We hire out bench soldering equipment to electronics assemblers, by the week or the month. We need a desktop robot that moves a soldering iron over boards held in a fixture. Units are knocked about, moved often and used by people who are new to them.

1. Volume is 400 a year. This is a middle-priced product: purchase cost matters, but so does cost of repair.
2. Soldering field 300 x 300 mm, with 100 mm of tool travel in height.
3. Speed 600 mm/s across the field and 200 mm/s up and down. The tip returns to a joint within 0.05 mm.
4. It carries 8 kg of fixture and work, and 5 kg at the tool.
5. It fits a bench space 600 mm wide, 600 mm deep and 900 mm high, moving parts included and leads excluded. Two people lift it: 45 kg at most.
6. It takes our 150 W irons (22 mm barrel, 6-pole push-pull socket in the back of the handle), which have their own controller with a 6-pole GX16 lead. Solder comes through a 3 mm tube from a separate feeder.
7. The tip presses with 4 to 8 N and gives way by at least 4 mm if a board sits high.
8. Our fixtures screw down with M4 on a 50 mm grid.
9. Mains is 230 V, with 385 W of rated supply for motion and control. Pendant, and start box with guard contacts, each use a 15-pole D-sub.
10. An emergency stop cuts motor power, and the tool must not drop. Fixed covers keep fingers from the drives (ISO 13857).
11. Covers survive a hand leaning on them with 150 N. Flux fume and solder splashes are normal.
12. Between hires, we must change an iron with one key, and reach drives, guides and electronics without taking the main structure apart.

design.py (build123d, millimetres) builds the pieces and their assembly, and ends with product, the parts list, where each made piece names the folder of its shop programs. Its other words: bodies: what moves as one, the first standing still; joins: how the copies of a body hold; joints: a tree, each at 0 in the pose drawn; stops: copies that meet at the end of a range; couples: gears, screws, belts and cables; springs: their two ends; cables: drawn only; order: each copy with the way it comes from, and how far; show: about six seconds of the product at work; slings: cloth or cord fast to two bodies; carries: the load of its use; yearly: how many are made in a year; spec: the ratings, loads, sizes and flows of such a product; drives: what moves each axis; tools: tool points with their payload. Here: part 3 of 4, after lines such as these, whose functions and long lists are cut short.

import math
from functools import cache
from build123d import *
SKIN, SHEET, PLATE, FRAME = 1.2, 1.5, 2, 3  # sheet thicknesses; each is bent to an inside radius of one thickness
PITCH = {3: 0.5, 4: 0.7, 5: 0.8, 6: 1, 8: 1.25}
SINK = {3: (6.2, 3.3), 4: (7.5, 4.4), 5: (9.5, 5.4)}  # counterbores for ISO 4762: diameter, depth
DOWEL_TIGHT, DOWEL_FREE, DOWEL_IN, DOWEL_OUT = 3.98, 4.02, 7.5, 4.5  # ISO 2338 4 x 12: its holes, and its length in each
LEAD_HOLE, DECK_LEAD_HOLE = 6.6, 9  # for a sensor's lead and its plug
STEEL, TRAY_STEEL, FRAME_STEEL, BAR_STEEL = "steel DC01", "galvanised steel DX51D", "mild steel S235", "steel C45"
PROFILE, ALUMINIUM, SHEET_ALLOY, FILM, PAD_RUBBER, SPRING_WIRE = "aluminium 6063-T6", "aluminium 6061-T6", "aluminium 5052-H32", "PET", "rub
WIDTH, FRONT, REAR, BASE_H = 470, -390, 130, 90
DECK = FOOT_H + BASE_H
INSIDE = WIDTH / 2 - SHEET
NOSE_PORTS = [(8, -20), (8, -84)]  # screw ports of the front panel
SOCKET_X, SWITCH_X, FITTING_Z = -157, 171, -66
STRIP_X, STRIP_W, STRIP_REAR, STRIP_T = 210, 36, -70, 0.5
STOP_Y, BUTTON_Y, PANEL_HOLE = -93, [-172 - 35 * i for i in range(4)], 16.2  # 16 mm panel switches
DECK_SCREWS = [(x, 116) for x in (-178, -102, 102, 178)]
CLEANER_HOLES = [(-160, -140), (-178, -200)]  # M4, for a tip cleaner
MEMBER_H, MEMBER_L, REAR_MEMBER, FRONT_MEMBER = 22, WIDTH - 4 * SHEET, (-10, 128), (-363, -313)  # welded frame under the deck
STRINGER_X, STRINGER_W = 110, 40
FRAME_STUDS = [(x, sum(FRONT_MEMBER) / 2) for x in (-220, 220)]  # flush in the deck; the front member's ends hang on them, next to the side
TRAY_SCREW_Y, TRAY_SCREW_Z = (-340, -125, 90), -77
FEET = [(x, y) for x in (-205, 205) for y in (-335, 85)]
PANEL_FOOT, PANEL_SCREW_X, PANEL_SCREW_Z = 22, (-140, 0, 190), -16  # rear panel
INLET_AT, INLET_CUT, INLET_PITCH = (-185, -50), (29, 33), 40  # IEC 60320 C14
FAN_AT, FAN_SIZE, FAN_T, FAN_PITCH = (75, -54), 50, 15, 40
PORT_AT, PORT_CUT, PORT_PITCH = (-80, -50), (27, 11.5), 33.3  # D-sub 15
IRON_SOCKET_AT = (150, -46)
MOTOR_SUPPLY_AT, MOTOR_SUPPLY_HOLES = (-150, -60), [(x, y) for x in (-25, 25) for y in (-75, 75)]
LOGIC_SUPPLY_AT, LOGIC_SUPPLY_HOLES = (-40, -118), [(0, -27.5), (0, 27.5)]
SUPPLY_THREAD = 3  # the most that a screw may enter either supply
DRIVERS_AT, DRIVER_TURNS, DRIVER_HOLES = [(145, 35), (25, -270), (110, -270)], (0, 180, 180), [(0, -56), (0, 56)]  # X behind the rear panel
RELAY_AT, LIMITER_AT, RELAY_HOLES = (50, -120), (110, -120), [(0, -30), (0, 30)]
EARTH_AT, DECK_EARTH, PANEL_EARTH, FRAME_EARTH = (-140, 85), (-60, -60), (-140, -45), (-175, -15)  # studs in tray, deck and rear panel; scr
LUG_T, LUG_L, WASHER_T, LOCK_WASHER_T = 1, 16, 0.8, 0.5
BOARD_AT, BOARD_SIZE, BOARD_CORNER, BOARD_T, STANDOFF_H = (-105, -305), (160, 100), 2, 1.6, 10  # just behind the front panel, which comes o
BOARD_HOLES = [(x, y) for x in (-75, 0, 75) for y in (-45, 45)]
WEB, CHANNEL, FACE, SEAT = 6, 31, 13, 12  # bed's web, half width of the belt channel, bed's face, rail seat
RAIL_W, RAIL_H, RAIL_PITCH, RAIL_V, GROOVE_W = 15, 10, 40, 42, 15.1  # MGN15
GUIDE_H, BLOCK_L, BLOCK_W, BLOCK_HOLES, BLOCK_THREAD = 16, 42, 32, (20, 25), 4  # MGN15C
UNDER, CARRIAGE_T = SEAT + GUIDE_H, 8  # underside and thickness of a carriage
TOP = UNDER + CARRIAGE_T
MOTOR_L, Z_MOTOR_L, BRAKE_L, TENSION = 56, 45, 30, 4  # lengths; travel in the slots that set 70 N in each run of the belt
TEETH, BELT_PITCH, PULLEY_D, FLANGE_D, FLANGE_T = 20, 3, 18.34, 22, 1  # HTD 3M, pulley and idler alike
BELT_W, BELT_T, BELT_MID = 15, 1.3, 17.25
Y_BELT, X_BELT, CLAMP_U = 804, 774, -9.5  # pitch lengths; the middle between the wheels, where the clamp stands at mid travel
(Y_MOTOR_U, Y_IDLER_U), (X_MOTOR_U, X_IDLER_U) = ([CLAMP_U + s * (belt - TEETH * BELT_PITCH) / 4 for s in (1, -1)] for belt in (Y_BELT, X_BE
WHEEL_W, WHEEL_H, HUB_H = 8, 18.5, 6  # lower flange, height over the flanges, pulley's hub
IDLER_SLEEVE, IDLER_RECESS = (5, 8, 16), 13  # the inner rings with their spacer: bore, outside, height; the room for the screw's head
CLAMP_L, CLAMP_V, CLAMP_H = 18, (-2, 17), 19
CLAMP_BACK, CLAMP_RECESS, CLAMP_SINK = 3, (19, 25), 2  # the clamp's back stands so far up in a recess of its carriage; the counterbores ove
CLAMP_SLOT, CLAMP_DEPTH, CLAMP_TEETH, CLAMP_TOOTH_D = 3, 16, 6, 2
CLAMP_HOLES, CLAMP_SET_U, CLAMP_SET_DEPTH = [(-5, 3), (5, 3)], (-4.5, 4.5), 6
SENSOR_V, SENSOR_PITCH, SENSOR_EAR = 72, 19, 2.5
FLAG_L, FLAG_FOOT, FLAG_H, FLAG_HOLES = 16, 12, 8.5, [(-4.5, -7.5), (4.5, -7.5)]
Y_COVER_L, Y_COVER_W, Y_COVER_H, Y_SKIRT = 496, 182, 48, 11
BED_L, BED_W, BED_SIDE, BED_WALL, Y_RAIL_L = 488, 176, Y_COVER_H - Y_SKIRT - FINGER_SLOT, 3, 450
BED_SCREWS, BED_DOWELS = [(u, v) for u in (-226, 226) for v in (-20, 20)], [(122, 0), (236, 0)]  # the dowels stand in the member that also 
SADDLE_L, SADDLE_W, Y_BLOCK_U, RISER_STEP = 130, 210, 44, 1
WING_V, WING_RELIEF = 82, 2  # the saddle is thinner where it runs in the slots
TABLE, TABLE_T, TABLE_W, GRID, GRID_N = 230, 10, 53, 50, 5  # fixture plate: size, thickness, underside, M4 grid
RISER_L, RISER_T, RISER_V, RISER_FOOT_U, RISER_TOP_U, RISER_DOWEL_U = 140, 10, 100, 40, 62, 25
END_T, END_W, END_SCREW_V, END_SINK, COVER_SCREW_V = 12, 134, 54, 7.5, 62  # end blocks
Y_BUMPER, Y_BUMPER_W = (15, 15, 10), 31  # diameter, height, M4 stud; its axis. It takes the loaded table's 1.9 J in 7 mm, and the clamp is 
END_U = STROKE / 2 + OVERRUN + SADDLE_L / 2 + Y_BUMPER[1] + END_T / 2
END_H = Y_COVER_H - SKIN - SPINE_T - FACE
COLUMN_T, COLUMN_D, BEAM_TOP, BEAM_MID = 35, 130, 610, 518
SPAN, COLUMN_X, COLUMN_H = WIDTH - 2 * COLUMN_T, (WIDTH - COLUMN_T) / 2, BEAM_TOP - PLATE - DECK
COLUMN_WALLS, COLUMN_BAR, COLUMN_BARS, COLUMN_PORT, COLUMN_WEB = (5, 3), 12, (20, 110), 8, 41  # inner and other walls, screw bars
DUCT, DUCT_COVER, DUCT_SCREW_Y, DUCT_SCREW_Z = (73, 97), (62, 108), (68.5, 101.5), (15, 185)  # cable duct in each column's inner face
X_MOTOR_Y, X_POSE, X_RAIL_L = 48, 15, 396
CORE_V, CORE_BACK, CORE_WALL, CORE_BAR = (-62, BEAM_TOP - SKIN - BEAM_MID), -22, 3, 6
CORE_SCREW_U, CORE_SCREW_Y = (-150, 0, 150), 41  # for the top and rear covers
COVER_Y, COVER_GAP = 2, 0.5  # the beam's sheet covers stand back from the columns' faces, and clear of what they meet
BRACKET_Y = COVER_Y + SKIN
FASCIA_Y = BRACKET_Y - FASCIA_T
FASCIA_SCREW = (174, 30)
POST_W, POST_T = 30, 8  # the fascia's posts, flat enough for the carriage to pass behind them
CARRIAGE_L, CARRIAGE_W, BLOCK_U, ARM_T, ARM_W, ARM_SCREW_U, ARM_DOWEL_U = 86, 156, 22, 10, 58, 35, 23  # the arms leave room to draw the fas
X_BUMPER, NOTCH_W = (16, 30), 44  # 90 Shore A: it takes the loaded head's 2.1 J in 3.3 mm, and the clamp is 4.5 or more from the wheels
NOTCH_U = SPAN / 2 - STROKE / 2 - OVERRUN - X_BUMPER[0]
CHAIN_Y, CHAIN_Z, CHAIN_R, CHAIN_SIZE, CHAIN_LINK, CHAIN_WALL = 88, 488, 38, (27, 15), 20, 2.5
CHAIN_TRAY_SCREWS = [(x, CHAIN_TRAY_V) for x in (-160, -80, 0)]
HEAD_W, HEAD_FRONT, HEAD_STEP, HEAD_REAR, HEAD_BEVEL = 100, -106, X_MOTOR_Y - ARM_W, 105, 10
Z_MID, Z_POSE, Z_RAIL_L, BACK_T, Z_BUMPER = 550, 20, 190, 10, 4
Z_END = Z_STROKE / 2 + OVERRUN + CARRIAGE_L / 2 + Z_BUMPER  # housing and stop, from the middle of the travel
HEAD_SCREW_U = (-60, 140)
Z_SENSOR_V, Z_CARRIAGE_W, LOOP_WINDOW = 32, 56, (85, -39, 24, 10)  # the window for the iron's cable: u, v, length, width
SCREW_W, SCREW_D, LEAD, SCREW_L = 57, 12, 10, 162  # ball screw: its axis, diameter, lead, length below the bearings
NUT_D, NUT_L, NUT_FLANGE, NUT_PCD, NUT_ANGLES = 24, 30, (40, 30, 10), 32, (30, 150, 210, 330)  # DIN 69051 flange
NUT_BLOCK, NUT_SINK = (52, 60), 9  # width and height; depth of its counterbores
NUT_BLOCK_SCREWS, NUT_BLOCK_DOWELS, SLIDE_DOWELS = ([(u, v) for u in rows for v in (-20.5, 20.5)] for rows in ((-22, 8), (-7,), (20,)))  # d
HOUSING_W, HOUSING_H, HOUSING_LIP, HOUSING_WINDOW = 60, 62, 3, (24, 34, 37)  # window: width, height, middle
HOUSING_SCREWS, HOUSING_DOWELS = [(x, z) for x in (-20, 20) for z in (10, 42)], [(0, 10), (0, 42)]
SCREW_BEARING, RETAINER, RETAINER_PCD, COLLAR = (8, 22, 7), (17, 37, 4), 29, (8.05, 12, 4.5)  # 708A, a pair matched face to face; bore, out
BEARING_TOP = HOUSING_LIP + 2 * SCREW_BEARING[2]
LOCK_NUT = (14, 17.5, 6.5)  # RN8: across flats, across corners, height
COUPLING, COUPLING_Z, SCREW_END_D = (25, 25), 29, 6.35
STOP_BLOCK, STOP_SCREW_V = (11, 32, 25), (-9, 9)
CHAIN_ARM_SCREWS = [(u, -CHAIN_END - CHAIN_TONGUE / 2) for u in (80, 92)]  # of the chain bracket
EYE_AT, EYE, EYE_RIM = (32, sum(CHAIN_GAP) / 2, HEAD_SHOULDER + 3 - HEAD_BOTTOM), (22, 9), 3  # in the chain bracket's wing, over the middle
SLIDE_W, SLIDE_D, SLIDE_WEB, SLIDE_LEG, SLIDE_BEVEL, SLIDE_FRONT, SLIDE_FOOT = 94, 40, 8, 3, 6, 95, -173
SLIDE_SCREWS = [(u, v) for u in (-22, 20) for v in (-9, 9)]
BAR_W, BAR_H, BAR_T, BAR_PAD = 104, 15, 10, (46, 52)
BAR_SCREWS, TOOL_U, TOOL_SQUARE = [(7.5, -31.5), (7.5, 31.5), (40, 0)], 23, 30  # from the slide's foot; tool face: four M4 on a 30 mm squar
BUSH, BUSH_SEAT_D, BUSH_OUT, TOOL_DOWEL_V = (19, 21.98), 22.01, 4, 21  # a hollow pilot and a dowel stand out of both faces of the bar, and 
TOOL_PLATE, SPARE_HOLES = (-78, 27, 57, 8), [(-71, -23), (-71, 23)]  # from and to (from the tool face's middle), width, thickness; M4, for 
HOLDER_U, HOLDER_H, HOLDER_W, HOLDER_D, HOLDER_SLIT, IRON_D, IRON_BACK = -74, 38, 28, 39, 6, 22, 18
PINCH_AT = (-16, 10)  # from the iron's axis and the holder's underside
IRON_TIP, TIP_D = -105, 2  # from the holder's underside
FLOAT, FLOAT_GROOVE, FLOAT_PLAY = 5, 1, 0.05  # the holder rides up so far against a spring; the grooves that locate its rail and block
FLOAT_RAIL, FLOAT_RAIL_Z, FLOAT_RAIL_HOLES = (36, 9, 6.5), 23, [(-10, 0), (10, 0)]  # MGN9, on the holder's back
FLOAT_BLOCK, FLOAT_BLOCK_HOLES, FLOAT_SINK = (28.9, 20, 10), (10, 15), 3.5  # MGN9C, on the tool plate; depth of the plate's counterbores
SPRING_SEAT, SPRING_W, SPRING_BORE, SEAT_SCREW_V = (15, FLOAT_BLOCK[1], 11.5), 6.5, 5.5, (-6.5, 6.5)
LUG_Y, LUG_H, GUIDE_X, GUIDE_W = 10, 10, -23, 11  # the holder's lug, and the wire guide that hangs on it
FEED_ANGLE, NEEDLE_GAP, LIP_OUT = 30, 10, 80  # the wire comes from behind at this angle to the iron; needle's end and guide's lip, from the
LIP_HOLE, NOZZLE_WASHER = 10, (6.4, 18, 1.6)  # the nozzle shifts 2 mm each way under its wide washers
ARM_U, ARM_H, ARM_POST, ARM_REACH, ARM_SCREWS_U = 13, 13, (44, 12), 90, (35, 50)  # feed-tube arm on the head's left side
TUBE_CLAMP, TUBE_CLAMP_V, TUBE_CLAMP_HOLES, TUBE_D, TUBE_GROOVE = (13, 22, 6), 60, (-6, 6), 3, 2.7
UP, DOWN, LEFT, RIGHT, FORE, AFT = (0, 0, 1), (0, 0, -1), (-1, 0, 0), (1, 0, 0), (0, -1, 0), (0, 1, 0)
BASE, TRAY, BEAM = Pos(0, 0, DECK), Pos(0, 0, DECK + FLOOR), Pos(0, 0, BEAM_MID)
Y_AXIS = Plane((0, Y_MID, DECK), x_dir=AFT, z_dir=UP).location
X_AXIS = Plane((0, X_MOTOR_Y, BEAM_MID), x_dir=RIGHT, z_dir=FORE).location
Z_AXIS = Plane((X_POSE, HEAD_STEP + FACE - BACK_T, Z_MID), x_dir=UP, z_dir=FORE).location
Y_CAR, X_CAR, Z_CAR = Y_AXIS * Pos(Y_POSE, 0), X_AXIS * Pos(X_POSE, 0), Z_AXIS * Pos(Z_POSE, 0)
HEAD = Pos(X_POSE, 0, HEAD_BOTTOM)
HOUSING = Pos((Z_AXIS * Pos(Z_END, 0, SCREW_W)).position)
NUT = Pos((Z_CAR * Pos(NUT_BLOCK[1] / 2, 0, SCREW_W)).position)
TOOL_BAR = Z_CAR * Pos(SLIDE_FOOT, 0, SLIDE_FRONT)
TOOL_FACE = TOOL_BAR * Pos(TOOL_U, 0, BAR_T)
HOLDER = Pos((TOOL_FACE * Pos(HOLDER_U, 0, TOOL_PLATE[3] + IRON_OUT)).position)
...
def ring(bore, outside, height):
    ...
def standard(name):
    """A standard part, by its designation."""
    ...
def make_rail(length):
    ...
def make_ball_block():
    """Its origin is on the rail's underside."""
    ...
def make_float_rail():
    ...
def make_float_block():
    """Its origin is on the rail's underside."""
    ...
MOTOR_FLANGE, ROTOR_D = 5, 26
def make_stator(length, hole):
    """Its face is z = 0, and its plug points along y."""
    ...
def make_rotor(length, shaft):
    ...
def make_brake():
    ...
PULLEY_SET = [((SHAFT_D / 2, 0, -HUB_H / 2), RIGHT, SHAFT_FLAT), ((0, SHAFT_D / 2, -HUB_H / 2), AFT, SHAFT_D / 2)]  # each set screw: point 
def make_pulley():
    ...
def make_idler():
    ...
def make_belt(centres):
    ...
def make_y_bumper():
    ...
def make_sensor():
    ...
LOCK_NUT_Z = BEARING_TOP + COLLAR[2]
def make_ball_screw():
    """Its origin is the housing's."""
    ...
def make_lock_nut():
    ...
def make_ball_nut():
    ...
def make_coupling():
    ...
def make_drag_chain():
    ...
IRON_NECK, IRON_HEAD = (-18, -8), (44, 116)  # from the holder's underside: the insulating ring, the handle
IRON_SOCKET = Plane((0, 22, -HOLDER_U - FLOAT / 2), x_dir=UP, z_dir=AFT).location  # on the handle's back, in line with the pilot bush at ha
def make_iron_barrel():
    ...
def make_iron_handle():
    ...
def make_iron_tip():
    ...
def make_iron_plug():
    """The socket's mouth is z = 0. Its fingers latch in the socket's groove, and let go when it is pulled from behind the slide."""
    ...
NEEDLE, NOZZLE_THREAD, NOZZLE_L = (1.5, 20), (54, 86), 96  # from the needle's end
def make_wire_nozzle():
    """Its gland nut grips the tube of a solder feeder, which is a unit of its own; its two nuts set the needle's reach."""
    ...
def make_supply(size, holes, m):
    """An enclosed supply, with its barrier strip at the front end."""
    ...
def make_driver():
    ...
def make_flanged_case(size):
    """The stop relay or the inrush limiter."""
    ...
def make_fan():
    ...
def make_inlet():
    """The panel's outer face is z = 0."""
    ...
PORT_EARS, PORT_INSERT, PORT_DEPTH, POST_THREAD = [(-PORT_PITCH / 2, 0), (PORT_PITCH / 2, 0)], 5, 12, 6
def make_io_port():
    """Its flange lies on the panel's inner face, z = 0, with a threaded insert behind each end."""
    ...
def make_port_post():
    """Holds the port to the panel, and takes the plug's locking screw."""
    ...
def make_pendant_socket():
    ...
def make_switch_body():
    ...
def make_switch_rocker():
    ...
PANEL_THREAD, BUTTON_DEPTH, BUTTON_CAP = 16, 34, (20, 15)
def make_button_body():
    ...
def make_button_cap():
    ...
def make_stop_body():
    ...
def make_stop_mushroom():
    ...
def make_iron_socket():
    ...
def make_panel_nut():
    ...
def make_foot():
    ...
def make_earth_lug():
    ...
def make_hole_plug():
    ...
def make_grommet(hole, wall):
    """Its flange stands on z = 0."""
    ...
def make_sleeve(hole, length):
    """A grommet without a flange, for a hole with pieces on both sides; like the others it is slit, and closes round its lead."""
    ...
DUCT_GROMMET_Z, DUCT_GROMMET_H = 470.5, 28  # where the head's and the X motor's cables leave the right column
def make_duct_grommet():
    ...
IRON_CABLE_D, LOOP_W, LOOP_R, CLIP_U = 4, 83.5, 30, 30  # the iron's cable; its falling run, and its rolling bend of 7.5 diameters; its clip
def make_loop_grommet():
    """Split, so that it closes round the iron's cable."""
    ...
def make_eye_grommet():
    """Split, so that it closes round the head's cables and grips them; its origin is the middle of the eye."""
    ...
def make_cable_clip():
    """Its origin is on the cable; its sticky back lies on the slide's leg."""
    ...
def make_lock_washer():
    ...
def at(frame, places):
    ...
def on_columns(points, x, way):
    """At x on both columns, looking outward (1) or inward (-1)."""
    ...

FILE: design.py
def guide_screws(name, axis, car, rail_length, lines, blocks, sensor, flag):
    return {
        f"{name} rail screw": ("ISO4762 M3x10", at(axis, level(rail_holes(rail_length, *lines), SEAT + RAIL_H - 4.5))),
        f"{name} block screw": ("ISO4762 M3x8", at(car, level(moved(square(*BLOCK_HOLES), *blocks), TOP - SINK[3][1]))),
        f"{name} sensor screw": ("ISO4762 M3x8", at(axis, level(moved(SENSOR_HOLES, sensor), FACE + SENSOR_EAR))),
        f"{name} flag screw": ("ISO7380 M3x6", at(car, level(moved(FLAG_HOLES, flag), UNDER - SKIN, DOWN)))}


def belt_screws(name, axis, car, motor_u, idler_u):
    motor = moved(MOTOR_HOLES, (motor_u, 0))
    return {
        f"{name} motor washer": ("ISO7089 M4", at(axis, level(motor, WEB))),
        f"{name} motor screw": ("ISO4762 M4x12", at(axis, level(motor, WEB + WASHER_T))),
        f"{name} pulley screw": ("ISO4026 M3x5", [axis * facing([Vector(motor_u, 0, WHEEL_W - HUB_H / 2) + Vector(out) * (tip + 5)], out)[0] for _, out, tip in PULLEY_SET]),
        f"{name} idler screw": ("ISO7380 M5x25", [axis * Pos(idler_u, 0, IDLER_TOP + SHIM_T)]),
        f"{name} clamp screw": ("ISO7380 M3x12", at(car, level(moved(CLAMP_HOLES, (CLAMP_U, 0)), TOP - CLAMP_SINK))),
        f"{name} belt screw": ("ISO4026 M3x5", at(car, upright([(CLAMP_U + u, BELT_MID) for u in CLAMP_SET_U], BELT_BACK + SHEET + 5, AFT)))}


BELT_BACK = PULLEY_D / 2 + BELT_T
PANEL_OUT = PANEL_Y + SHEET
UNDER_DECK = BASE * Pos(0, 0, -SHEET)
EARTH_WASHERS = [TRAY * Pos(EARTH_AT) * Rot(0, 0, 180), TRAY * Pos(*EARTH_AT, LOCK_WASHER_T + LUG_T + NUTS["ISO4032 M4"][2]),
                 UNDER_DECK * front_view([FRAME_EARTH], REAR_MEMBER[0])[0], UNDER_DECK * Pos(DECK_EARTH) * Rot(180, 0, 0),
                 BASE * front_view([PANEL_EARTH], PANEL_Y)[0] * Rot(0, 0, -90)]
LUGS = [washer * Pos(0, 0, LOCK_WASHER_T) for washer in EARTH_WASHERS]  # from the inlet; to the supplies; on the frame; on the deck; on the rear panel
LUGS += [LUGS[1] * Pos(0, 0, i * LUG_T) * Rot(0, 0, turn) for i, turn in ((1, -90), (2, 90))]  # to frame and deck; to the rear panel
PANEL_WASHERS = on_columns([(FRONT + y, DECK + z) for y, z in NOSE_PORTS], WIDTH / 2, 1)  # their teeth bond the front panel to the shell
POSTS, BRACKETS = ([Pos(0, COLUMN_D / 2, BEAM_MID) * turn * Pos(SPAN / 2, BRACKET_Y - COLUMN_D / 2) for turn in turns]
                   for turns in ((Rot(0, 180, 0), Rot(0, 0, 0)), (Rot(0, 0, 180), Rot(180, 0, 0))))
FLOAT_GUIDE, WIRE = HOLDER * RAIL_ON_HOLDER, HOLDER * WIRE_ON_HOLDER
LIP_FACES = [WIRE * Pos(0, 0, LIP_OUT) * turn * Pos(0, 0, FRAME / 2) for turn in (Rot(0, 0, 0), Rot(180, 0, 0))]  # upper and lower
Z_GUARD = Z_AXIS * Pos(STOP_U - STOP_BLOCK[0] / 2, 0, FACE)
# Screws in the carriages, the head, the idlers and the pulleys go in with medium thread-locker
FASTENERS = {
    "Deck screw": ("ISO7380 M4x8", at(BASE, level(DECK_SCREWS + CLEANER_HOLES, 0))),
    "Deck nut": ("CLINCH M4", at(BASE, level(CLEANER_HOLES, -SHEET, DOWN))),
    "Front panel screw": ("ISO7380 M4x10", [washer * Pos(0, 0, LOCK_WASHER_T) for washer in PANEL_WASHERS]),
    "Frame nut": ("CLINCH M4", at(UNDER_DECK, level(DECK_SCREWS, -FRAME, DOWN) + upright(PANEL_NUTS, PANEL_Y - FRAME, FORE) + upright([FRAME_EARTH], REAR_MEMBER[0] + FRAME, AFT))),
    "Bed nut": ("CLINCH M5", at(UNDER_DECK, level(on_deck(BED_SCREWS), -FRAME, DOWN))),
    "Frame stud": ("STUD M4x12", at(BASE, level(FRAME_STUDS, 0, DOWN))),
    "Frame washer": ("ISO7089 M4", at(UNDER_DECK, level(FRAME_STUDS, -FRAME, DOWN))),
    "Frame stud nut": ("ISO10511 M4", at(UNDER_DECK, level(FRAME_STUDS, -FRAME - WASHER_T, DOWN))),
    "Tray screw": ("ISO7380 M4x8", on_columns([(y, DECK + TRAY_SCREW_Z) for y in TRAY_SCREW_Y], WIDTH / 2, 1)),
    "Tray side nut": ("CLINCH M4", on_columns([(y, DECK + TRAY_SCREW_Z) for y in TRAY_SCREW_Y], INSIDE - SHEET, -1)),
    "Tray nut": ("CLINCH M4", at(TRAY, level(TRAY_NUTS, -SHEET, DOWN))),
    "Unit screw": ("ISO4762 M4x8", at(TRAY, level(TRAY_NUTS, 3))),
    "Motor supply washer": ("ISO7089 M4", at(TRAY, level(moved(MOTOR_SUPPLY_HOLES, MOTOR_SUPPLY_AT), -SHEET, DOWN))),
    "Motor supply screw": ("ISO7380 M4x5", at(TRAY, level(moved(MOTOR_SUPPLY_HOLES, MOTOR_SUPPLY_AT), -SHEET - WASHER_T, DOWN))),
    "Logic supply screw": ("ISO7380 M3x4", at(TRAY, level(moved(LOGIC_SUPPLY_HOLES, LOGIC_SUPPLY_AT), -SHEET, DOWN))),
    "Standoff": (f"STANDOFF M3x{STANDOFF_H}", at(TRAY, level(moved(BOARD_HOLES, BOARD_AT), -SHEET))),
    "Board screw": ("ISO7380 M3x6", at(TRAY, level(moved(BOARD_HOLES, BOARD_AT), STANDOFF_H - SHEET + BOARD_T))),
    "Earth stud": ("STUD M4x15", at(TRAY, level([EARTH_AT], -SHEET))),
    "Deck stud": ("STUD M4x8", at(BASE, level([DECK_EARTH], 0, DOWN))),
    "Panel stud": ("STUD M4x8", at(BASE, upright([PANEL_EARTH], PANEL_OUT, FORE))),
    "Earth nut": ("ISO4032 M4", [LUGS[i] * Pos(0, 0, LUG_T) for i in (0, 6, 3, 4)]),
    "Earth screw": ("ISO7380 M4x8", [LUGS[2] * Pos(0, 0, LUG_T)]),
    "Foot nut": ("ISO4032 M8", at(TRAY, level(FEET, 0))),
    "Rear panel nut": ("CLINCH M4", at(TRAY, level([(x, PANEL_FOOT_Y) for x in PANEL_SCREW_X], SHEET))),
    "Rear panel foot screw": ("ISO7380 M4x8", at(TRAY, level([(x, PANEL_FOOT_Y) for x in PANEL_SCREW_X], -SHEET, DOWN))),
    "Rear panel screw": ("ISO7380 M4x8", at(BASE, upright([(x, PANEL_SCREW_Z) for x in PANEL_SCREW_X], PANEL_OUT, AFT))),
    "Fan screw": ("ISO7380 M4x25", at(BASE, upright(FAN_SCREWS, PANEL_OUT, AFT))),
    "Fan nut": ("ISO10511 M4", at(BASE, upright(FAN_SCREWS, PANEL_Y - FAN_T, FORE))),
    "Inlet screw": ("ISO7380 M3x10", at(BASE, upright(INLET_SCREWS, PANEL_OUT + 3, AFT))),
    "Inlet nut": ("ISO10511 M3", at(BASE, upright(INLET_SCREWS, PANEL_Y, FORE))),
    **guide_screws("Y", Y_AXIS, Y_CAR, Y_RAIL_L, RAILS, Y_BLOCKS, Y_SENSOR, Y_FLAG),
    **belt_screws("Y", Y_AXIS, Y_CAR, Y_MOTOR_U, Y_IDLER_U),
    "Bed dowel": ("ISO2338 4x10", at(Y_AXIS, level(BED_DOWELS, -SHEET - FRAME))),
    "Bed screw": ("ISO4762 M5x14", at(Y_AXIS, level(BED_SCREWS, WEB))),
    "End block screw": ("ISO4762 M4x25", at(Y_AXIS, level(END_SCREWS, FACE + END_H - END_SINK))),

    "Y cover screw": ("ISO7380 M3x16", at(Y_AXIS, level(Y_COVER_SCREWS, Y_COVER_H))),
    "Riser screw": ("ISO4762 M5x16", at(Y_CAR, level(RISER_SCREWS, UNDER + WING_RELIEF, DOWN))),
    "Table dowel": ("ISO2338 4x12", at(Y_CAR, level(TABLE_DOWELS, TABLE_W - DOWEL_IN))),
    "Table screw": ("ISO4762 M5x14", at(Y_CAR, level(TABLE_SCREWS, TABLE_W + TABLE_T - SINK[5][1]))),
    "Column dowel": ("ISO2338 4x12", at(BASE, level(COLUMN_DOWELS, -DOWEL_OUT))),
    "Column screw": ("ISO4762 M6x20", at(BASE, level(COLUMN_SCREWS, -SHEET - FRAME, DOWN))),
    "Cap screw": ("ISO7380 M4x10", level(CAP_SCREWS, BEAM_TOP)),
    "Beam dowel": ("ISO2338 4x12", on_columns(BEAM_DOWELS, SPAN / 2 - DOWEL_IN, 1)),
    "Beam screw": ("ISO4762 M6x20", on_columns(BEAM_SCREWS, SPAN / 2 + COLUMN_WALLS[0], 1)),
    "Post screw": ("ISO4762 M3x35", on_columns(POST_SCREWS, SPAN / 2 - POST_W, -1)),
    "Bracket screw": ("ISO7380 M3x6", on_columns(BRACKET_SCREWS, SPAN / 2 - SHEET, -1)),
    "Bracket nut": ("CLINCH M3", [nut for bracket in BRACKETS for nut in at(bracket, upright(BRACKET_NUTS, SHEET, AFT))]),
    "Duct screw": ("ISO7380 M3x6", on_columns(DUCT_SCREWS, SPAN / 2 - SKIN, -1)),
    **guide_screws("X", X_AXIS, X_CAR, X_RAIL_L, RAILS, X_BLOCKS, X_SENSOR, X_FLAG),
    **belt_screws("X", X_AXIS, X_CAR, X_MOTOR_U, X_IDLER_U),
    "Fascia screw": ("ISO7380 M3x8", at(BEAM, upright([(s * FASCIA_SCREW[0], FASCIA_SCREW[1]) for s in (-1, 1)], FASCIA_Y, FORE))),
    "Top cover screw": ("ISO7380 M3x6", level([(x, CORE_SCREW_Y) for x in CORE_SCREW_U], BEAM_TOP)),
    "Rear cover screw": ("ISO7380 M3x5", at(BEAM, upright(square(2 * FASCIA_SCREW[0], 2 * FASCIA_SCREW[1]), COLUMN_D - COVER_Y, AFT))),
    "Soffit screw": ("ISO7380 M3x6", at(BEAM, level([(x, CORE_SCREW_Y) for x in CORE_SCREW_U], CORE_V[0] - SKIN, DOWN))),
    "Chain tray screw": ("ISO7380 M3x6", at(X_AXIS, level(CHAIN_TRAY_SCREWS, CORE_BACK - SHEET, DOWN))),
    "Chain anchor nut": ("CLINCH M3", level(CHAIN_HOLES, CHAIN_Z - CHAIN_SIZE[1] / 2 - SHEET, DOWN)),
    "Chain anchor screw": ("ISO7380 M3x6", level(CHAIN_HOLES, CHAIN_Z - CHAIN_SIZE[1] / 2 + CHAIN_WALL)),
    "Chain end nut": ("CLINCH M3", level(moved(CHAIN_HOLES, (X_POSE, 0)), CHAIN_TOP - CHAIN_SIZE[1] / 2 - PLATE, DOWN)),
    "Chain end screw": ("ISO7380 M3x6", level(moved(CHAIN_HOLES, (X_POSE, 0)), CHAIN_TOP - CHAIN_SIZE[1] / 2 + CHAIN_WALL)),
    "Chain bracket screw": ("ISO4762 M4x10", at(Z_AXIS, level(CHAIN_ARM_SCREWS, FACE - BACK_T - PLATE, DOWN))),
    "Carriage dowel": ("ISO2338 4x12", at(X_CAR, level(ARM_DOWELS, ARM_W - DOWEL_IN))),
    "Back plate screw": ("ISO4762 M5x16", at(X_CAR, level(ARM_SCREWS, ARM_W + BACK_T - SINK[5][1]))),
    **guide_screws("Z", Z_AXIS, Z_CAR, Z_RAIL_L, [0], Z_BLOCKS, Z_SENSOR, Z_FLAG),
    "Housing dowel": ("ISO2338 4x12", at(HOUSING, upright(HOUSING_DOWELS, SCREW_W - FACE - DOWEL_IN, AFT))),
    "Housing screw": ("ISO4762 M5x20", at(HOUSING, upright(HOUSING_SCREWS, SCREW_W - FACE + BACK_T, AFT))),
    "Retainer screw": ("ISO4762 M3x10", at(HOUSING, level(RETAINER_HOLES, BEARING_TOP + RETAINER[2]))),
    "Z motor screw": ("ISO4762 M4x14", at(HOUSING, level(MOTOR_HOLES, HOUSING_H + MOTOR_FLANGE))),
    "Z stop screw": ("ISO4762 M4x25", at(Z_AXIS, level([(STOP_U, v) for v in STOP_SCREW_V], FACE + STOP_BLOCK[2] - END_SINK))),
    "Z guard screw": ("ISO7380 M3x6", at(Z_GUARD, facing([(-SKIN, v, w) for v, w in GUARD_SCREWS], LEFT))),
    "Z bumper": (f"FOOT 10x{Z_BUMPER}", [Z_AXIS * facing([(s * Z_END, 0, UNDER + CARRIAGE_T / 2)], (s, 0, 0))[0] for s in (-1, 1)]),
    "Ball nut screw": ("ISO4762 M4x20", at(NUT, level(circle_of(NUT_PCD, NUT_ANGLES), NUT_FLANGE[2]))),
    "Nut block dowel": ("ISO2338 4x12", at(Z_CAR, level(NUT_BLOCK_DOWELS, TOP + DOWEL_IN, DOWN) + level(SLIDE_DOWELS, SLIDE_FRONT - SLIDE_WEB - DOWEL_IN))),
    "Nut block screw": ("ISO4762 M4x50", at(Z_CAR, level(NUT_BLOCK_SCREWS, SLIDE_FRONT - SLIDE_WEB - NUT_SINK))),
    "Slide screw": ("ISO4762 M4x12", at(Z_CAR, level(SLIDE_SCREWS, SLIDE_FRONT - SINK[4][1]))),
    "Tool dowel": (f"ISO2338 4x{BUSH_L}", [TOOL_BAR * Pos(TOOL_U, TOOL_DOWEL_V, -BUSH_OUT)]),
    "Tool bar screw": ("ISO4762 M4x12", at(TOOL_BAR, level(BAR_SCREWS, BAR_T - SINK[4][1]))),
    "Tool plate screw": ("ISO4762 M4x12", at(TOOL_FACE, level(square(TOOL_SQUARE, TOOL_SQUARE), TOOL_PLATE[3] - SINK[4][1]))),
    "Float pin": ("ISO2338 4x14", [TOOL_FACE * Pos(FLOAT_PIN_U, 0)]),
    "Float block screw": ("ISO4762 M3x6", at(TOOL_FACE, level(FLOAT_SCREWS, FLOAT_SINK, DOWN))),
    "Spring seat screw": ("ISO4762 M3x12", at(TOOL_FACE, level(SEAT_SCREWS, FLOAT_SINK, DOWN))),
    "Holder screw": ("ISO4762 M3x8", at(FLOAT_GUIDE, level(FLOAT_RAIL_HOLES, FLOAT_RAIL[2] - 3.5))),
    "Pinch screw": ("ISO7380 M4x25", at(HOLDER, facing([(HOLDER_W / 2, *PINCH_AT)], RIGHT))),
    "Wire guide screw": ("ISO7380 M4x10", at(HOLDER, upright([(GUIDE_X, LUG_H / 2)], LUG_Y - FRAME, FORE))),
    "Nozzle nut": ("ISO4035 M6", [face * Pos(0, 0, NOZZLE_WASHER[2]) for face in LIP_FACES]),
    "Head cover screw": ("ISO7380 M3x8", at(Pos(X_POSE, 0), on_columns([(HEAD_SCREW_Y, Z_MID + u) for u in HEAD_SCREW_U], HEAD_W / 2, 1))),
    "Feed arm screw": ("ISO4762 M3x20", at(FEED_ARM, upright([(u - ARM_U, BACK_T / 2) for u in ARM_SCREWS_U], ARM_POST[1], AFT))),
    "Tube clamp screw": ("ISO7380 M3x12", at(TUBE_SEAT, level([(0, v) for v in TUBE_CLAMP_HOLES], TUBE_CLAMP[2]))),
}


def fitted(name):
    size, places = FASTENERS[name]
    return [place * standard(size) for place in places]


CARS, MOTORS, IDLERS = (Y_CAR, X_CAR), (Y_AXIS * Pos(Y_MOTOR_U, 0), X_AXIS * Pos(X_MOTOR_U, 0)), (Y_AXIS * Pos(Y_IDLER_U, 0), X_AXIS * Pos(X_IDLER_U, 0))
DRIVERS = [TRAY * Pos(point) * Rot(0, 0, turn) for point, turn in zip(DRIVERS_AT, DRIVER_TURNS)]
RELAY_CASE, LIMITER_CASE = (34, 50, 30), (30, 50, 25)
SENSORS = (Y_AXIS, Y_SENSOR), (X_AXIS, X_SENSOR), (Z_AXIS, Z_SENSOR)
BLOCKS = [car * Pos(u, v, SEAT) for car, blocks in ((Y_CAR, Y_BLOCKS), (X_CAR, X_BLOCKS), (Z_CAR, Z_BLOCKS)) for u, v in blocks]
SCREW_BEARINGS = [HOUSING * Pos(0, 0, HOUSING_LIP + i * SCREW_BEARING[2]) for i in range(2)]
Z_MOTOR = HOUSING * Pos(0, 0, HOUSING_H) * Rot(0, 180, 0)
BUTTONS = [BASE * Pos(STRIP_X, y, STRIP_T) for y in BUTTON_Y]
STOP_BUTTON = BASE * Pos(STRIP_X, STOP_Y, STRIP_T)
SOCKET, SWITCH = at(BASE, front_view([(SOCKET_X, FITTING_Z), (SWITCH_X, FITTING_Z)], FRONT))


def on_rear_panel(point, y=PANEL_OUT):
    return Plane((point[0], y, DECK + point[1]), x_dir=LEFT, z_dir=AFT).location


if __name__ == "__main__":
    y_rail, x_rail, ball_block, sensor, flag = make_rail(Y_RAIL_L), make_rail(X_RAIL_L), make_ball_block(), make_sensor(), make_sensor_flag()
    stator, rotor, pulley, clamp, clamp_plate = make_stator(MOTOR_L, 4), make_rotor(MOTOR_L, 24), make_pulley(), make_belt_clamp(), make_clamp_plate()
    idler, idler_foot, riser, end_block, stringer = make_idler(), make_idler_foot(), make_riser(), make_end_block(), make_stringer()
    bracket, cap, duct_cover, hole_plug, foot = make_cover_bracket(), make_column_cap(), make_duct_cover(), make_hole_plug(), make_foot()
    driver, button, button_cap, panel_nut = make_driver(), make_button_body(), make_button_cap(), make_panel_nut()
    post, x_bumper, y_bumper = make_fascia_post(), make_x_bumper(), make_y_bumper()
    assembly = Compound(children=[
        BASE * make_base_shell(),  # Base shell-1
        BASE * Pos(0, FRONT) * make_front_panel(),  # Front panel-1
        UNDER_DECK * make_rear_member(),  # Rear member-1
        UNDER_DECK * make_front_member(),  # Front member-1
        *[BASE * Pos(x, (REAR_MEMBER[0] + FRONT_MEMBER[1]) / 2, -SHEET) * Rot(0, 0, 90) * stringer for x in (-STRINGER_X, STRINGER_X)],  # Stringer
        TRAY * make_base_tray(),  # Base tray-1
        BASE * Pos(0, PANEL_Y) * make_rear_panel(),  # Rear panel-1
        *[TRAY * Pos(x, y, -SHEET) * foot for x, y in FEET],  # Foot
        BASE * Pos(STRIP_X, 0) * make_control_strip(),  # Control strip-1
        STOP_BUTTON * make_stop_body(),  # Stop button-1
        STOP_BUTTON * make_stop_mushroom(),  # Stop mushroom-1
        *[place * button for place in BUTTONS],  # Button
        BUTTONS[0] * button_cap,  # Home key-1
        BUTTONS[1] * button_cap,  # Reset key-1
        BUTTONS[2] * button_cap,  # Pause key-1
        BUTTONS[3] * button_cap,  # Start key-1
        *[place * Pos(0, 0, -STRIP_T - SHEET) * Rot(180, 0, 0) * panel_nut for place in [STOP_BUTTON] + BUTTONS],  # Panel nut
        on_rear_panel(IRON_SOCKET_AT, PANEL_Y) * Rot(180, 0, 0) * panel_nut,  # Panel nut-6
        SOCKET * make_pendant_socket(),  # Pendant socket-1
        SWITCH * make_switch_body(),  # Mains switch-1
        SWITCH * make_switch_rocker(),  # Mains rocker-1
        on_rear_panel(INLET_AT) * make_inlet(),  # Mains inlet-1
        on_rear_panel(PORT_AT, PANEL_Y) * make_io_port(),  # IO port-1
        *[on_rear_panel(point) * make_port_post() for point in PORT_SCREWS],  # Port post
        on_rear_panel(IRON_SOCKET_AT) * make_iron_socket(),  # Iron socket-1
        on_rear_panel(FAN_AT, PANEL_Y - FAN_T) * make_fan(),  # Fan-1
        TRAY * Pos(MOTOR_SUPPLY_AT) * make_supply((115, 215, 30), MOTOR_SUPPLY_HOLES, 4),  # Motor supply-1
        TRAY * Pos(LOGIC_SUPPLY_AT) * make_supply((82, 99, 30), LOGIC_SUPPLY_HOLES, 3),  # Logic supply-1
        *[place * driver for place in DRIVERS],  # Stepper driver
        TRAY * Pos(RELAY_AT) * make_flanged_case(RELAY_CASE),  # Stop relay-1
        TRAY * Pos(LIMITER_AT) * make_flanged_case(LIMITER_CASE),  # Inrush limiter-1
        TRAY * Pos(*BOARD_AT, STANDOFF_H - SHEET) * make_motion_board(),  # Motion board-1
        *[place * make_earth_lug() for place in LUGS],  # Earth lug
        *[place * make_lock_washer() for place in EARTH_WASHERS + PANEL_WASHERS],  # Lock washer
        BASE * Pos(*on_deck([Y_SENSOR])[0]) * make_grommet(DECK_LEAD_HOLE, SHEET + FRAME),  # Deck grommet-1
        facing([(SPAN / 2, *X_LEAD)], LEFT)[0] * make_grommet(LEAD_HOLE, COLUMN_WALLS[0]),  # Column grommet-1
        Plane((SPAN / 2, sum(DUCT) / 2, DUCT_GROMMET_Z), x_dir=AFT, z_dir=RIGHT).location * make_duct_grommet(),  # Duct grommet-1
        Y_AXIS * make_y_bed(),  # Y bed-1
        *[Y_AXIS * Pos(0, v, SEAT) * y_rail for v in RAILS],  # Y rail
        *[Y_AXIS * Pos(u, 0, FACE) * end_block for u in (-END_U, END_U)],  # End block
        *[Y_AXIS * facing([(s * (END_U - END_T / 2), 0, Y_BUMPER_W)], (-s, 0, 0))[0] * y_bumper for s in (-1, 1)],  # Y bumper
        Y_AXIS * Pos(0, 0, FACE + END_H) * make_cover_spine(),  # Cover spine-1
        Y_AXIS * make_y_cover(),  # Y cover-1
        Y_CAR * Pos(0, 0, UNDER) * make_y_saddle(),  # Y saddle-1
        *[Y_CAR * Rot(0, 0, a) * Pos(0, RISER_V, TOP - RISER_STEP) * riser for a in (0, 180)],  # Riser
        Y_CAR * Pos(0, 0, TABLE_W) * make_fixture_plate(),  # Fixture plate-1
        *[place * ball_block for place in BLOCKS],  # Ball block
        *[place * Rot(0, 0, 90) * stator for place in MOTORS],  # Stator
        *[place * rotor for place in MOTORS],  # Rotor
        *[place * Pos(0, 0, WHEEL_W) * pulley for place in MOTORS],  # Pulley
        Y_AXIS * Pos(CLAMP_U, 0, BELT_MID) * make_belt(Y_MOTOR_U - Y_IDLER_U),  # Y belt-1
        X_AXIS * Pos(CLAMP_U, 0, BELT_MID) * make_belt(X_MOTOR_U - X_IDLER_U),  # X belt-1
        *[place * Pos(0, 0, WEB) * idler_foot for place in IDLERS],  # Idler foot
        *[place * Pos(0, 0, IDLER_TOP) * ring(IDLER_BORE, IDLER_SLEEVE[1], SHIM_T) for place in IDLERS],  # Idler shim
        *[place * Pos(0, 0, WHEEL_W) * idler for place in IDLERS],  # Idler
        *[place * Pos(0, 0, WHEEL_W) * ring(*IDLER_SLEEVE) for place in IDLERS],  # Idler inner ring
        *[car * Pos(CLAMP_U, 0, UNDER) * clamp for car in CARS],  # Belt clamp
        *[car * Pos(CLAMP_U, BELT_BACK, UNDER - CLAMP_H + CLAMP_DEPTH / 2) * Rot(-90, 0, 0) * clamp_plate for car in CARS],  # Clamp plate
        *[axis * Pos(*point, FACE) * sensor for axis, point in SENSORS],  # Home sensor
        *[axis * Pos(*point, WEB) * make_sleeve(LEAD_HOLE, FACE - WEB) for axis, point in SENSORS],  # Lead sleeve
        *[car * Pos(*point, UNDER) * flag for car, point in ((Y_CAR, Y_FLAG), (X_CAR, X_FLAG), (Z_CAR, Z_FLAG))],  # Sensor flag
        BASE * Pos(-COLUMN_X, 0) * make_left_column(),  # Left column-1
        BASE * Pos(COLUMN_X, 0) * make_right_column(),  # Right column-1
        *[Pos(x, 0, BEAM_TOP - PLATE) * cap for x in (-COLUMN_X, COLUMN_X)],  # Column cap
        *[Plane((x, 0, DECK), x_dir=AFT, z_dir=RIGHT).location * duct_cover for x in (-SPAN / 2, SPAN / 2 - SKIN)],  # Duct cover
        *[place * hole_plug for place in on_columns(BEAM_SCREWS, WIDTH / 2, 1)],  # Hole plug
        X_AXIS * make_beam_core(),  # Beam core-1
        *[X_AXIS * Pos(0, v, SEAT) * x_rail for v in RAILS],  # X rail
        *[place * post for place in POSTS],  # Fascia post
        *[place * bracket for place in BRACKETS],  # Cover bracket
        BEAM * make_beam_fascia(),  # Beam fascia-1
        BEAM * make_beam_top_cover(),  # Beam top cover-1
        BEAM * make_beam_rear_cover(),  # Beam rear cover-1
        BEAM * make_chain_tray(),  # Chain tray-1
        Pos(0, CHAIN_Y, CHAIN_Z) * make_drag_chain(),  # Drag chain-1
        X_CAR * Pos(0, 0, UNDER) * make_x_carriage(),  # X carriage-1
        *[X_CAR * Pos(s * (NOTCH_U + X_BUMPER[0] / 2), 0, UNDER) * x_bumper for s in (-1, 1)],  # X bumper
        HEAD * make_chain_bracket(),  # Chain bracket-1
        HEAD * Pos(EYE_AT) * make_eye_grommet(),  # Eye grommet-1
        Z_AXIS * Pos(0, 0, FACE) * make_back_plate(),  # Back plate-1
        Z_AXIS * Pos(0, 0, SEAT) * make_rail(Z_RAIL_L),  # Z rail-1
        Z_AXIS * Pos(STOP_U, 0, FACE) * make_z_stop(),  # Z stop-1
        Z_GUARD * make_z_guard(),  # Z guard-1
        HOUSING * make_screw_housing(),  # Screw housing-1
        *[place * ring(SCREW_BEARING[0], 12.5, SCREW_BEARING[2]) for place in SCREW_BEARINGS],  # Screw inner ring
        *[place * ring(12.6, *SCREW_BEARING[1:]) for place in SCREW_BEARINGS],  # Screw outer ring
        HOUSING * Pos(0, 0, BEARING_TOP) * make_bearing_retainer(),  # Bearing retainer-1
        HOUSING * Pos(0, 0, BEARING_TOP) * make_screw_collar(),  # Screw collar-1
        HOUSING * Pos(0, 0, LOCK_NUT_Z) * make_lock_nut(),  # Lock nut-1
        Z_AXIS * Pos(*LOOP_WINDOW[:2], FACE - BACK_T) * make_loop_grommet(),  # Loop grommet-1
        Z_CAR * Pos(CLIP_U, LOOP_WINDOW[1], LOOP_W) * make_cable_clip(),  # Cable clip-1
        HOUSING * make_ball_screw(),  # Ball screw-1
        HOUSING * Pos(0, 0, COUPLING_Z) * make_coupling(),  # Coupling-1
        Z_MOTOR * make_stator(Z_MOTOR_L, 5),  # Z stator-1
        Z_MOTOR * make_rotor(Z_MOTOR_L, 21),  # Z rotor-1
        Z_MOTOR * Pos(0, 0, -Z_MOTOR_L) * make_brake(),  # Z brake-1
        HEAD * make_head_cover(),  # Head cover-1
        HEAD * make_head_lid(),  # Head lid-1
        FEED_ARM * make_feed_arm(),  # Feed arm-1
        TUBE_SEAT * make_tube_clamp(),  # Tube clamp-1
        Z_CAR * Pos(0, 0, UNDER) * make_z_carriage(),  # Z carriage-1
        NUT * make_nut_block(),  # Nut block-1
        NUT * make_ball_nut(),  # Ball nut-1
        Z_CAR * Pos(0, 0, SLIDE_FRONT) * make_z_slide(),  # Z slide-1
        TOOL_BAR * make_tool_bar(),  # Tool bar-1
        TOOL_FACE * make_tool_plate(),  # Tool plate-1
        TOOL_BAR * Pos(TOOL_U, 0, -BUSH_OUT) * make_pilot_bush(),  # Pilot bush-1
        TOOL_FACE * Pos(SPRING_SEAT_U, 0, GROOVE_FLOOR) * make_spring_seat(),  # Spring seat-1
        TOOL_FACE * Pos(SPRING_U, 0, GROOVE_FLOOR + SPRING_W) * Rot(0, 90, 0) * make_float_spring(),  # Float spring-1
        FLOAT_GUIDE * Pos(FLOAT / 2, 0) * make_float_block(),  # Float block-1
        FLOAT_GUIDE * make_float_rail(),  # Float rail-1
        HOLDER * make_wire_guide(),  # Wire guide-1

        WIRE * Pos(0, 0, NEEDLE_GAP) * make_wire_nozzle(),  # Wire nozzle-1
        *[face * ring(*NOZZLE_WASHER) for face in LIP_FACES],  # Nozzle washer
        HOLDER * make_iron_holder(),  # Iron holder-1
        HOLDER * make_iron_barrel(),  # Iron barrel-1
        HOLDER * make_iron_handle(),  # Iron handle-1
        HOLDER * Pos(0, 0, IRON_NECK[0]) * ring(16, IRON_D, IRON_NECK[1] - IRON_NECK[0]),  # Iron ring-1
        HOLDER * Pos(0, 0, IRON_TIP) * make_iron_tip(),  # Iron tip-1
        HOLDER * IRON_SOCKET * make_iron_plug(),  # Iron plug-1
        *fitted("Deck screw"),  # Deck screw
        *fitted("Deck nut"),  # Deck nut
        *fitted("Front panel screw"),  # Front panel screw
        *fitted("Frame nut"),  # Frame nut
        *fitted("Bed nut"),  # Bed nut
        *fitted("Frame stud"),  # Frame stud
        *fitted("Frame washer"),  # Frame washer
        *fitted("Frame stud nut"),  # Frame stud nut
        *fitted("Tray screw"),  # Tray screw
        *fitted("Tray side nut"),  # Tray side nut
        *fitted("Tray nut"),  # Tray nut
        *fitted("Unit screw"),  # Unit screw
        *fitted("Motor supply washer"),  # Motor supply washer
        *fitted("Motor supply screw"),  # Motor supply screw
        *fitted("Logic supply screw"),  # Logic supply screw
        *fitted("Standoff"),  # Standoff
        *fitted("Board screw"),  # Board screw
        *fitted("Earth stud"),  # Earth stud
        *fitted("Deck stud"),  # Deck stud
        *fitted("Panel stud"),  # Panel stud
        *fitted("Earth nut"),  # Earth nut
        *fitted("Earth screw"),  # Earth screw
        *fitted("Foot nut"),  # Foot nut
        *fitted("Rear panel nut"),  # Rear panel nut
        *fitted("Rear panel foot screw"),  # Rear panel foot screw
        *fitted("Rear panel screw"),  # Rear panel screw
        *fitted("Fan screw"),  # Fan screw
        *fitted("Fan nut"),  # Fan nut
        *fitted("Inlet screw"),  # Inlet screw
        *fitted("Inlet nut"),  # Inlet nut
        *fitted("Y rail screw"),  # Y rail screw
        *fitted("Y block screw"),  # Y block screw
        *fitted("Y sensor screw"),  # Y sensor screw
        *fitted("Y flag screw"),  # Y flag screw
        *fitted("Y motor washer"),  # Y motor washer
        *fitted("Y motor screw"),  # Y motor screw
        *fitted("Y pulley screw"),  # Y pulley screw
        *fitted("Y idler screw"),  # Y idler screw
        *fitted("Y clamp screw"),  # Y clamp screw
        *fitted("Y belt screw"),  # Y belt screw
        *fitted("Bed dowel"),  # Bed dowel
        *fitted("Bed screw"),  # Bed screw
        *fitted("End block screw"),  # End block screw
        *fitted("Y cover screw"),  # Y cover screw
        *fitted("Riser screw"),  # Riser screw
        *fitted("Table dowel"),  # Table dowel
        *fitted("Table screw"),  # Table screw
        *fitted("Column dowel"),  # Column dowel
        *fitted("Column screw"),  # Column screw
        *fitted("Cap screw"),  # Cap screw
        *fitted("Beam dowel"),  # Beam dowel
        *fitted("Beam screw"),  # Beam screw
        *fitted("Post screw"),  # Post screw
        *fitted("Bracket screw"),  # Bracket screw
        *fitted("Bracket nut"),  # Bracket nut
        *fitted("Duct screw"),  # Duct screw
        *fitted("X rail screw"),  # X rail screw
        *fitted("X block screw"),  # X block screw
        *fitted("X sensor screw"),  # X sensor screw
        *fitted("X flag screw"),  # X flag screw
        *fitted("X motor washer"),  # X motor washer
        *fitted("X motor screw"),  # X motor screw
        *fitted("X pulley screw"),  # X pulley screw
        *fitted("X idler screw"),  # X idler screw
        *fitted("X clamp screw"),  # X clamp screw
        *fitted("X belt screw"),  # X belt screw
        *fitted("Fascia screw"),  # Fascia screw
        *fitted("Top cover screw"),  # Top cover screw
        *fitted("Rear cover screw"),  # Rear cover screw
        *fitted("Soffit screw"),  # Soffit screw
        *fitted("Chain tray screw"),  # Chain tray screw
        *fitted("Chain anchor nut"),  # Chain anchor nut
        *fitted("Chain end nut"),  # Chain end nut
        *fitted("Chain anchor screw"),  # Chain anchor screw
        *fitted("Chain end screw"),  # Chain end screw
        *fitted("Chain bracket screw"),  # Chain bracket screw
        *fitted("Carriage dowel"),  # Carriage dowel
        *fitted("Back plate screw"),  # Back plate screw
        *fitted("Z rail screw"),  # Z rail screw
        *fitted("Z block screw"),  # Z block screw
        *fitted("Z sensor screw"),  # Z sensor screw
        *fitted("Z flag screw"),  # Z flag screw
        *fitted("Housing dowel"),  # Housing dowel
        *fitted("Housing screw"),  # Housing screw
        *fitted("Retainer screw"),  # Retainer screw
        *fitted("Z motor screw"),  # Z motor screw
        *fitted("Z stop screw"),  # Z stop screw
        *fitted("Z guard screw"),  # Z guard screw
        *fitted("Z bumper"),  # Z bumper
        *fitted("Ball nut screw"),  # Ball nut screw
        *fitted("Nut block dowel"),  # Nut block dowel
        *fitted("Nut block screw"),  # Nut block screw
        *fitted("Slide screw"),  # Slide screw
        *fitted("Tool dowel"),  # Tool dowel
        *fitted("Tool bar screw"),  # Tool bar screw
        *fitted("Tool plate screw"),  # Tool plate screw
        *fitted("Float pin"),  # Float pin
        *fitted("Float block screw"),  # Float block screw
        *fitted("Spring seat screw"),  # Spring seat screw
        *fitted("Holder screw"),  # Holder screw
        *fitted("Pinch screw"),  # Pinch screw
        *fitted("Wire guide screw"),  # Wire guide screw
        *fitted("Nozzle nut"),  # Nozzle nut
        *fitted("Head cover screw"),  # Head cover screw
        *fitted("Feed arm screw"),  # Feed arm screw
        *fitted("Tube clamp screw"),  # Tube clamp screw
    ])


# ---------------------------------------------------------------- the product
def copies(*names):
    """All copies of these fasteners."""
    return [f"{name}-{i + 1}" for name in names for i in range(len(FASTENERS[name][1]))]


def some(name, *numbers):
    return [f"{name}-{n}" for n in numbers]


def made(name, material, finish):
    return {name: {"folder": name.lower().replace(" ", "_"), "material": material, "finish": finish}}


def bought(what, finish, grams, **more):
    return {"bought": what, "finish": finish, "grams": grams, **more}


def tapped(m, places, depth):
    return [{"male": False, "d": m, "pitch": PITCH[m], "from": list(p.position), "to": list((p * Pos(0, 0, -depth)).position)} for p in places]


def thread(d, pitch, z0, z1, male=True):
    return [{"male": male, "d": d, "pitch": pitch, "from": [0, 0, z0], "to": [0, 0, z1]}]


def spot(frame, *point):
    return [round(c, 3) for c in (frame * Pos(*point)).position]


WHITE, BLUE, SATIN = "#e6e8ec paint", "#6cb4f4 paint", "aluminium"
GUIDE, BALL_SCREW, IRON = "linear guide MGN15C", "ball screw 12 x 10 with flanged nut, ends machined", "high-frequency soldering iron 36 V 150 W with sensor and cut-out"
MOTOR, Z_MOTOR_NAME = "stepper motor NEMA 23, 56 long, 1.3 N m, 2.8 A, 150 N radial, flange tapped M4", "stepper motor NEMA 23, 45 long, 0.9 N m, 2.5 A, with power-off brake 24 V 4 W, 0.5 N m"
BUTTON, STOP, ROCKER_SWITCH = "push button 16 mm, 24 V 1 A", "emergency stop switch 16 mm, latching, 2 NC, 24 V 3 A", "two-pole mains rocker switch 250 V 10 A, snap-in"
SCREW_BEARING_NAME, FLOAT_GUIDE_NAME = "angular contact ball bearing 708A, 8 x 22 x 7, one of a matched DF pair with light preload", "linear guide MGN9C"
IDLER_NAME = "toothed idler HTD 3M, 20 teeth, with two ball bearings, bore 5"
BRIGHT_SCREWS = ("Tool plate screw", "Pinch screw", "Cap screw", "Y cover screw", "Top cover screw", "Table screw")

pieces = {}
for names, material, finish in (
        (("Base shell", "Y cover", "Column cap", "Duct cover", "Beam top cover", "Beam rear cover"), STEEL, WHITE),
        (("Head cover", "Head lid"), STEEL, BLUE),
        (("Base tray", "Rear panel"), TRAY_STEEL, "zinc steel"),
        (("Cover bracket", "Chain tray", "Chain bracket", "Sensor flag", "Z guard", "Clamp plate"), STEEL, "zinc steel"),
        (("Wire guide",), FRAME_STEEL, "zinc steel"),
        (("Float spring",), SPRING_WIRE, "steel"),
        (("X bumper",), PAD_RUBBER, "black rubber"),
        (("Cover spine",), SHEET_ALLOY, SATIN),
        (("Rear member", "Front member", "Stringer"), FRAME_STEEL, "grey paint"),
        (("Front panel", "Left column", "Right column", "Beam fascia"), PROFILE, WHITE),
        (("Y bed", "Z slide", "Fascia post"), PROFILE, SATIN),
        (("Beam core",), PROFILE, "black"),
        (("Y saddle", "Riser", "End block", "Belt clamp", "X carriage", "Back plate", "Screw housing", "Z carriage", "Nut block", "Z stop",
          "Tool bar", "Tool plate", "Spring seat", "Feed arm", "Tube clamp"), ALUMINIUM, SATIN),
        (("Fixture plate",), ALUMINIUM, "#a4acb8 anodised aluminium"),
        (("Iron holder",), ALUMINIUM, "black"),
        (("Idler foot", "Pilot bush", "Bearing retainer", "Screw collar"), BAR_STEEL, "blackened steel"),
        (("Control strip",), FILM, "#4a94d0 plastic"),
        (("Motion board",), "FR4", "green")):
    for name in names:
        pieces |= made(name, material, finish)
pieces |= {name: {"bought": size, **({"finish": "stainless steel"} if name in BRIGHT_SCREWS else {})} for name, (size, _) in FASTENERS.items()}
for name in ("Deck stud", "Frame stud"):  # their flush heads are coated with the shell, and their threads masked
    pieces[name]["finish"] = WHITE
pieces |= {
    "Y rail": bought(GUIDE, "steel", 480), "X rail": bought(GUIDE, "steel", 420), "Z rail": bought(GUIDE, "steel", 200),
    "Ball block": bought(GUIDE, "steel", 59, threads=tapped(3, level(square(*BLOCK_HOLES), GUIDE_H), BLOCK_THREAD)),
    "Float rail": bought(FLOAT_GUIDE_NAME, "steel", 14), "Float block": bought(FLOAT_GUIDE_NAME, "steel", 16, threads=tapped(3, level(square(*FLOAT_BLOCK_HOLES), FLOAT_BLOCK[2]), 3)),
    "Stator": bought(MOTOR, "black paint", 540, threads=tapped(4, level(MOTOR_HOLES, 0), MOTOR_FLANGE)), "Rotor": bought(MOTOR, "steel", 160),
    "Z stator": bought(Z_MOTOR_NAME, "black paint", 420), "Z rotor": bought(Z_MOTOR_NAME, "steel", 120),
    "Z brake": bought(Z_MOTOR_NAME, "zinc steel", 280),
    "Pulley": bought("timing pulley HTD 3M, 20 teeth, bore 8", SATIN, 14, material=ALUMINIUM,
                     threads=tapped(3, [facing([Vector(0, 0, -HUB_H / 2) + Vector(out) * 9], out)[0] for _, out, _ in PULLEY_SET], 5)),
    **{f"{axis} belt": bought(f"timing belt HTD {length}-3M-{BELT_W}, corded polyurethane", "black rubber", 29, material="TPU") for axis, length in (("Y", Y_BELT), ("X", X_BELT))},
    "Y bumper": bought("rubber buffer 15 x 15, 70 Shore A, with M4 stud", "black rubber", 5, threads=thread(4, PITCH[4], 0, -Y_BUMPER[2])),
    "Idler": bought(IDLER_NAME, SATIN, 11, material=ALUMINIUM), "Idler inner ring": bought(IDLER_NAME, "steel", 4),
    "Screw inner ring": bought(SCREW_BEARING_NAME, "steel", 3), "Screw outer ring": bought(SCREW_BEARING_NAME, "steel", 9),
    "Ball screw": bought(BALL_SCREW, "steel", 150, threads=thread(8, 1, LOCK_NUT_Z - 2, COUPLING_Z)), "Ball nut": bought(BALL_SCREW, "steel", 140),
    "Lock nut": bought("bearing lock nut RN8, M8 x 1, with set screw", "blackened steel", 7, threads=thread(8, 1, 0, LOCK_NUT[2], male=False)),
    "Idler shim": bought("shim washer 5 x 8 x 0.5", "steel", 0.12),
    "Loop grommet": bought("split oval grommet 24 x 10, for a 4 mm cable", "black rubber", 2.4, material="rubber"),
    "Eye grommet": bought("split oval grommet 22 x 9 for 2 mm sheet, for four cables of 3 to 5 mm", "black rubber", 1.7, material="rubber"),
    "Cable clip": bought("self-adhesive cable clip, 4 mm", "black plastic", 0.5, material="PA6"),
    "Coupling": bought("clamp coupling 25 x 25, bores 6.35 and 8", SATIN, 28, material=ALUMINIUM),
    "Home sensor": bought("slotted optical sensor 5 to 24 V, NPN, with 3-pole socket", "black plastic", 6),
    "Drag chain": bought(f"drag chain 10 x 22, R{CHAIN_R}, with end brackets", "black plastic", 60, material="PA6"),
    "Iron barrel": bought(IRON, "stainless steel", 170), "Iron handle": bought(IRON, "black plastic", 80),
    "Iron ring": bought(IRON, "black plastic", 3), "Iron tip": bought(IRON, "blackened steel", 1.4),
    "Iron plug": bought("keyed push-pull elbow plug, 6 poles 5 A", "black plastic", 12, material="PA6"),
    "Wire nozzle": bought("solder wire nozzle for wire to 1 mm, M6 body, with gland nut for a 3 mm tube", "stainless steel", 12, threads=thread(6, PITCH[6], *NOZZLE_THREAD)),
    "Nozzle washer": bought("large washer ISO 7093 M6", "stainless steel", 2.8),
    "Motor supply": bought("switching power supply 100-240 V AC to 36 V DC 350 W", "zinc steel", 760, threads=tapped(4, level(MOTOR_SUPPLY_HOLES, 0, DOWN), SUPPLY_THREAD)),
    "Logic supply": bought("switching power supply 100-240 V AC to 24 V DC 35 W", "zinc steel", 230, threads=tapped(3, level(LOGIC_SUPPLY_HOLES, 0, DOWN), SUPPLY_THREAD)),
    "Stepper driver": bought("stepper motor driver module, microstepping, 20-50 V DC, 4.2 A peak, with ready output", "black paint", 280),
    "Stop relay": bought("power relay, coil 24 V 2 W, two contacts 20 A at 48 V DC and a force-guided NC contact", "black plastic", 95),
    "Inrush limiter": bought("inrush current limiter, NTC 2.5 ohm 10 A, in a case with terminals", "black plastic", 40),
    "Fan": bought("fan 50 x 15, 24 V 2 W", "black plastic", 30),
    "Mains inlet": bought("mains inlet IEC C14 250 V 6 A, with fuse and filter", "black plastic", 60),
    "IO port": bought("D-sub 15 socket with M3 inserts, for start box and guard", "steel", 12, threads=tapped(3, level(PORT_EARS, 0), PORT_INSERT)),
    "Port post": bought("D-sub screwlock, hexagon post M3 x 6", "zinc steel", 0.9, threads=thread(3, PITCH[3], 0, -POST_THREAD)),
    "Iron socket": bought("round socket GX16, 6 poles, 5 A", "chrome", 14, threads=thread(PANEL_THREAD, 1, 0, -14)),
    "Pendant socket": bought("D-sub 15 socket in a snap-in bezel, for the teach pendant", "#1c5f94 plastic", 20, material="PA6"),
    "Mains switch": bought(ROCKER_SWITCH, "black plastic", 16, material="PA6"), "Mains rocker": bought(ROCKER_SWITCH, "#c8283c plastic", 3),
    "Stop button": bought(STOP, "black plastic", 18, threads=thread(PANEL_THREAD, 1, 0, -14)), "Stop mushroom": bought(STOP, "#e0405c plastic", 6),
    "Button": bought(BUTTON, "black plastic", 9, threads=thread(PANEL_THREAD, 1, 0, -14)),
    "Home key": bought(BUTTON, "#2e9be0 plastic", 1), "Reset key": bought(BUTTON, "#e8b050 plastic", 1),
    "Pause key": bought(BUTTON, "#b83040 plastic", 1), "Start key": bought(BUTTON, "#1ea078 plastic", 1),
    "Panel nut": bought("panel nut M16 x 1", "zinc steel", 2, threads=thread(PANEL_THREAD, 1, 0, 3, male=False)),
    "Foot": bought("rubber foot 30 x 15 with M8 stud", "black rubber", 22, threads=thread(8, PITCH[8], 0, 12)),
    "Hole plug": bought("hole plug 11 mm", "#e6e8ec plastic", 0.3, material="LDPE"),
    "Earth lug": bought("ring terminal M4", "brass", 1.2), "Lock washer": bought("toothed lock washer DIN 6798 A, M4", "zinc steel", 0.11),
    "Deck grommet": bought("split grommet 9 x 4.5", "black rubber", 0.3, material="rubber"), "Column grommet": bought("split grommet 6.6 x 5", "black rubber", 0.2, material="rubber"),
    "Lead sleeve": bought("split plain grommet 6.6 x 7", "black rubber", 0.15, material="rubber"),
    "Duct grommet": bought("split cable entry grommet 24 x 28", "black rubber", 1.5, material="rubber"),
}


BALL_BLOCKS = {"Y": some("Ball block", 1, 2, 3, 4), "X": some("Ball block", 5, 6, 7, 8), "Z": some("Ball block", 9, 10)}
IRON_PARTS = ["Iron barrel-1", "Iron handle-1", "Iron ring-1", "Iron tip-1"]
KEYS_IN_ORDER = ["Home key-1", "Reset key-1", "Pause key-1", "Start key-1"]
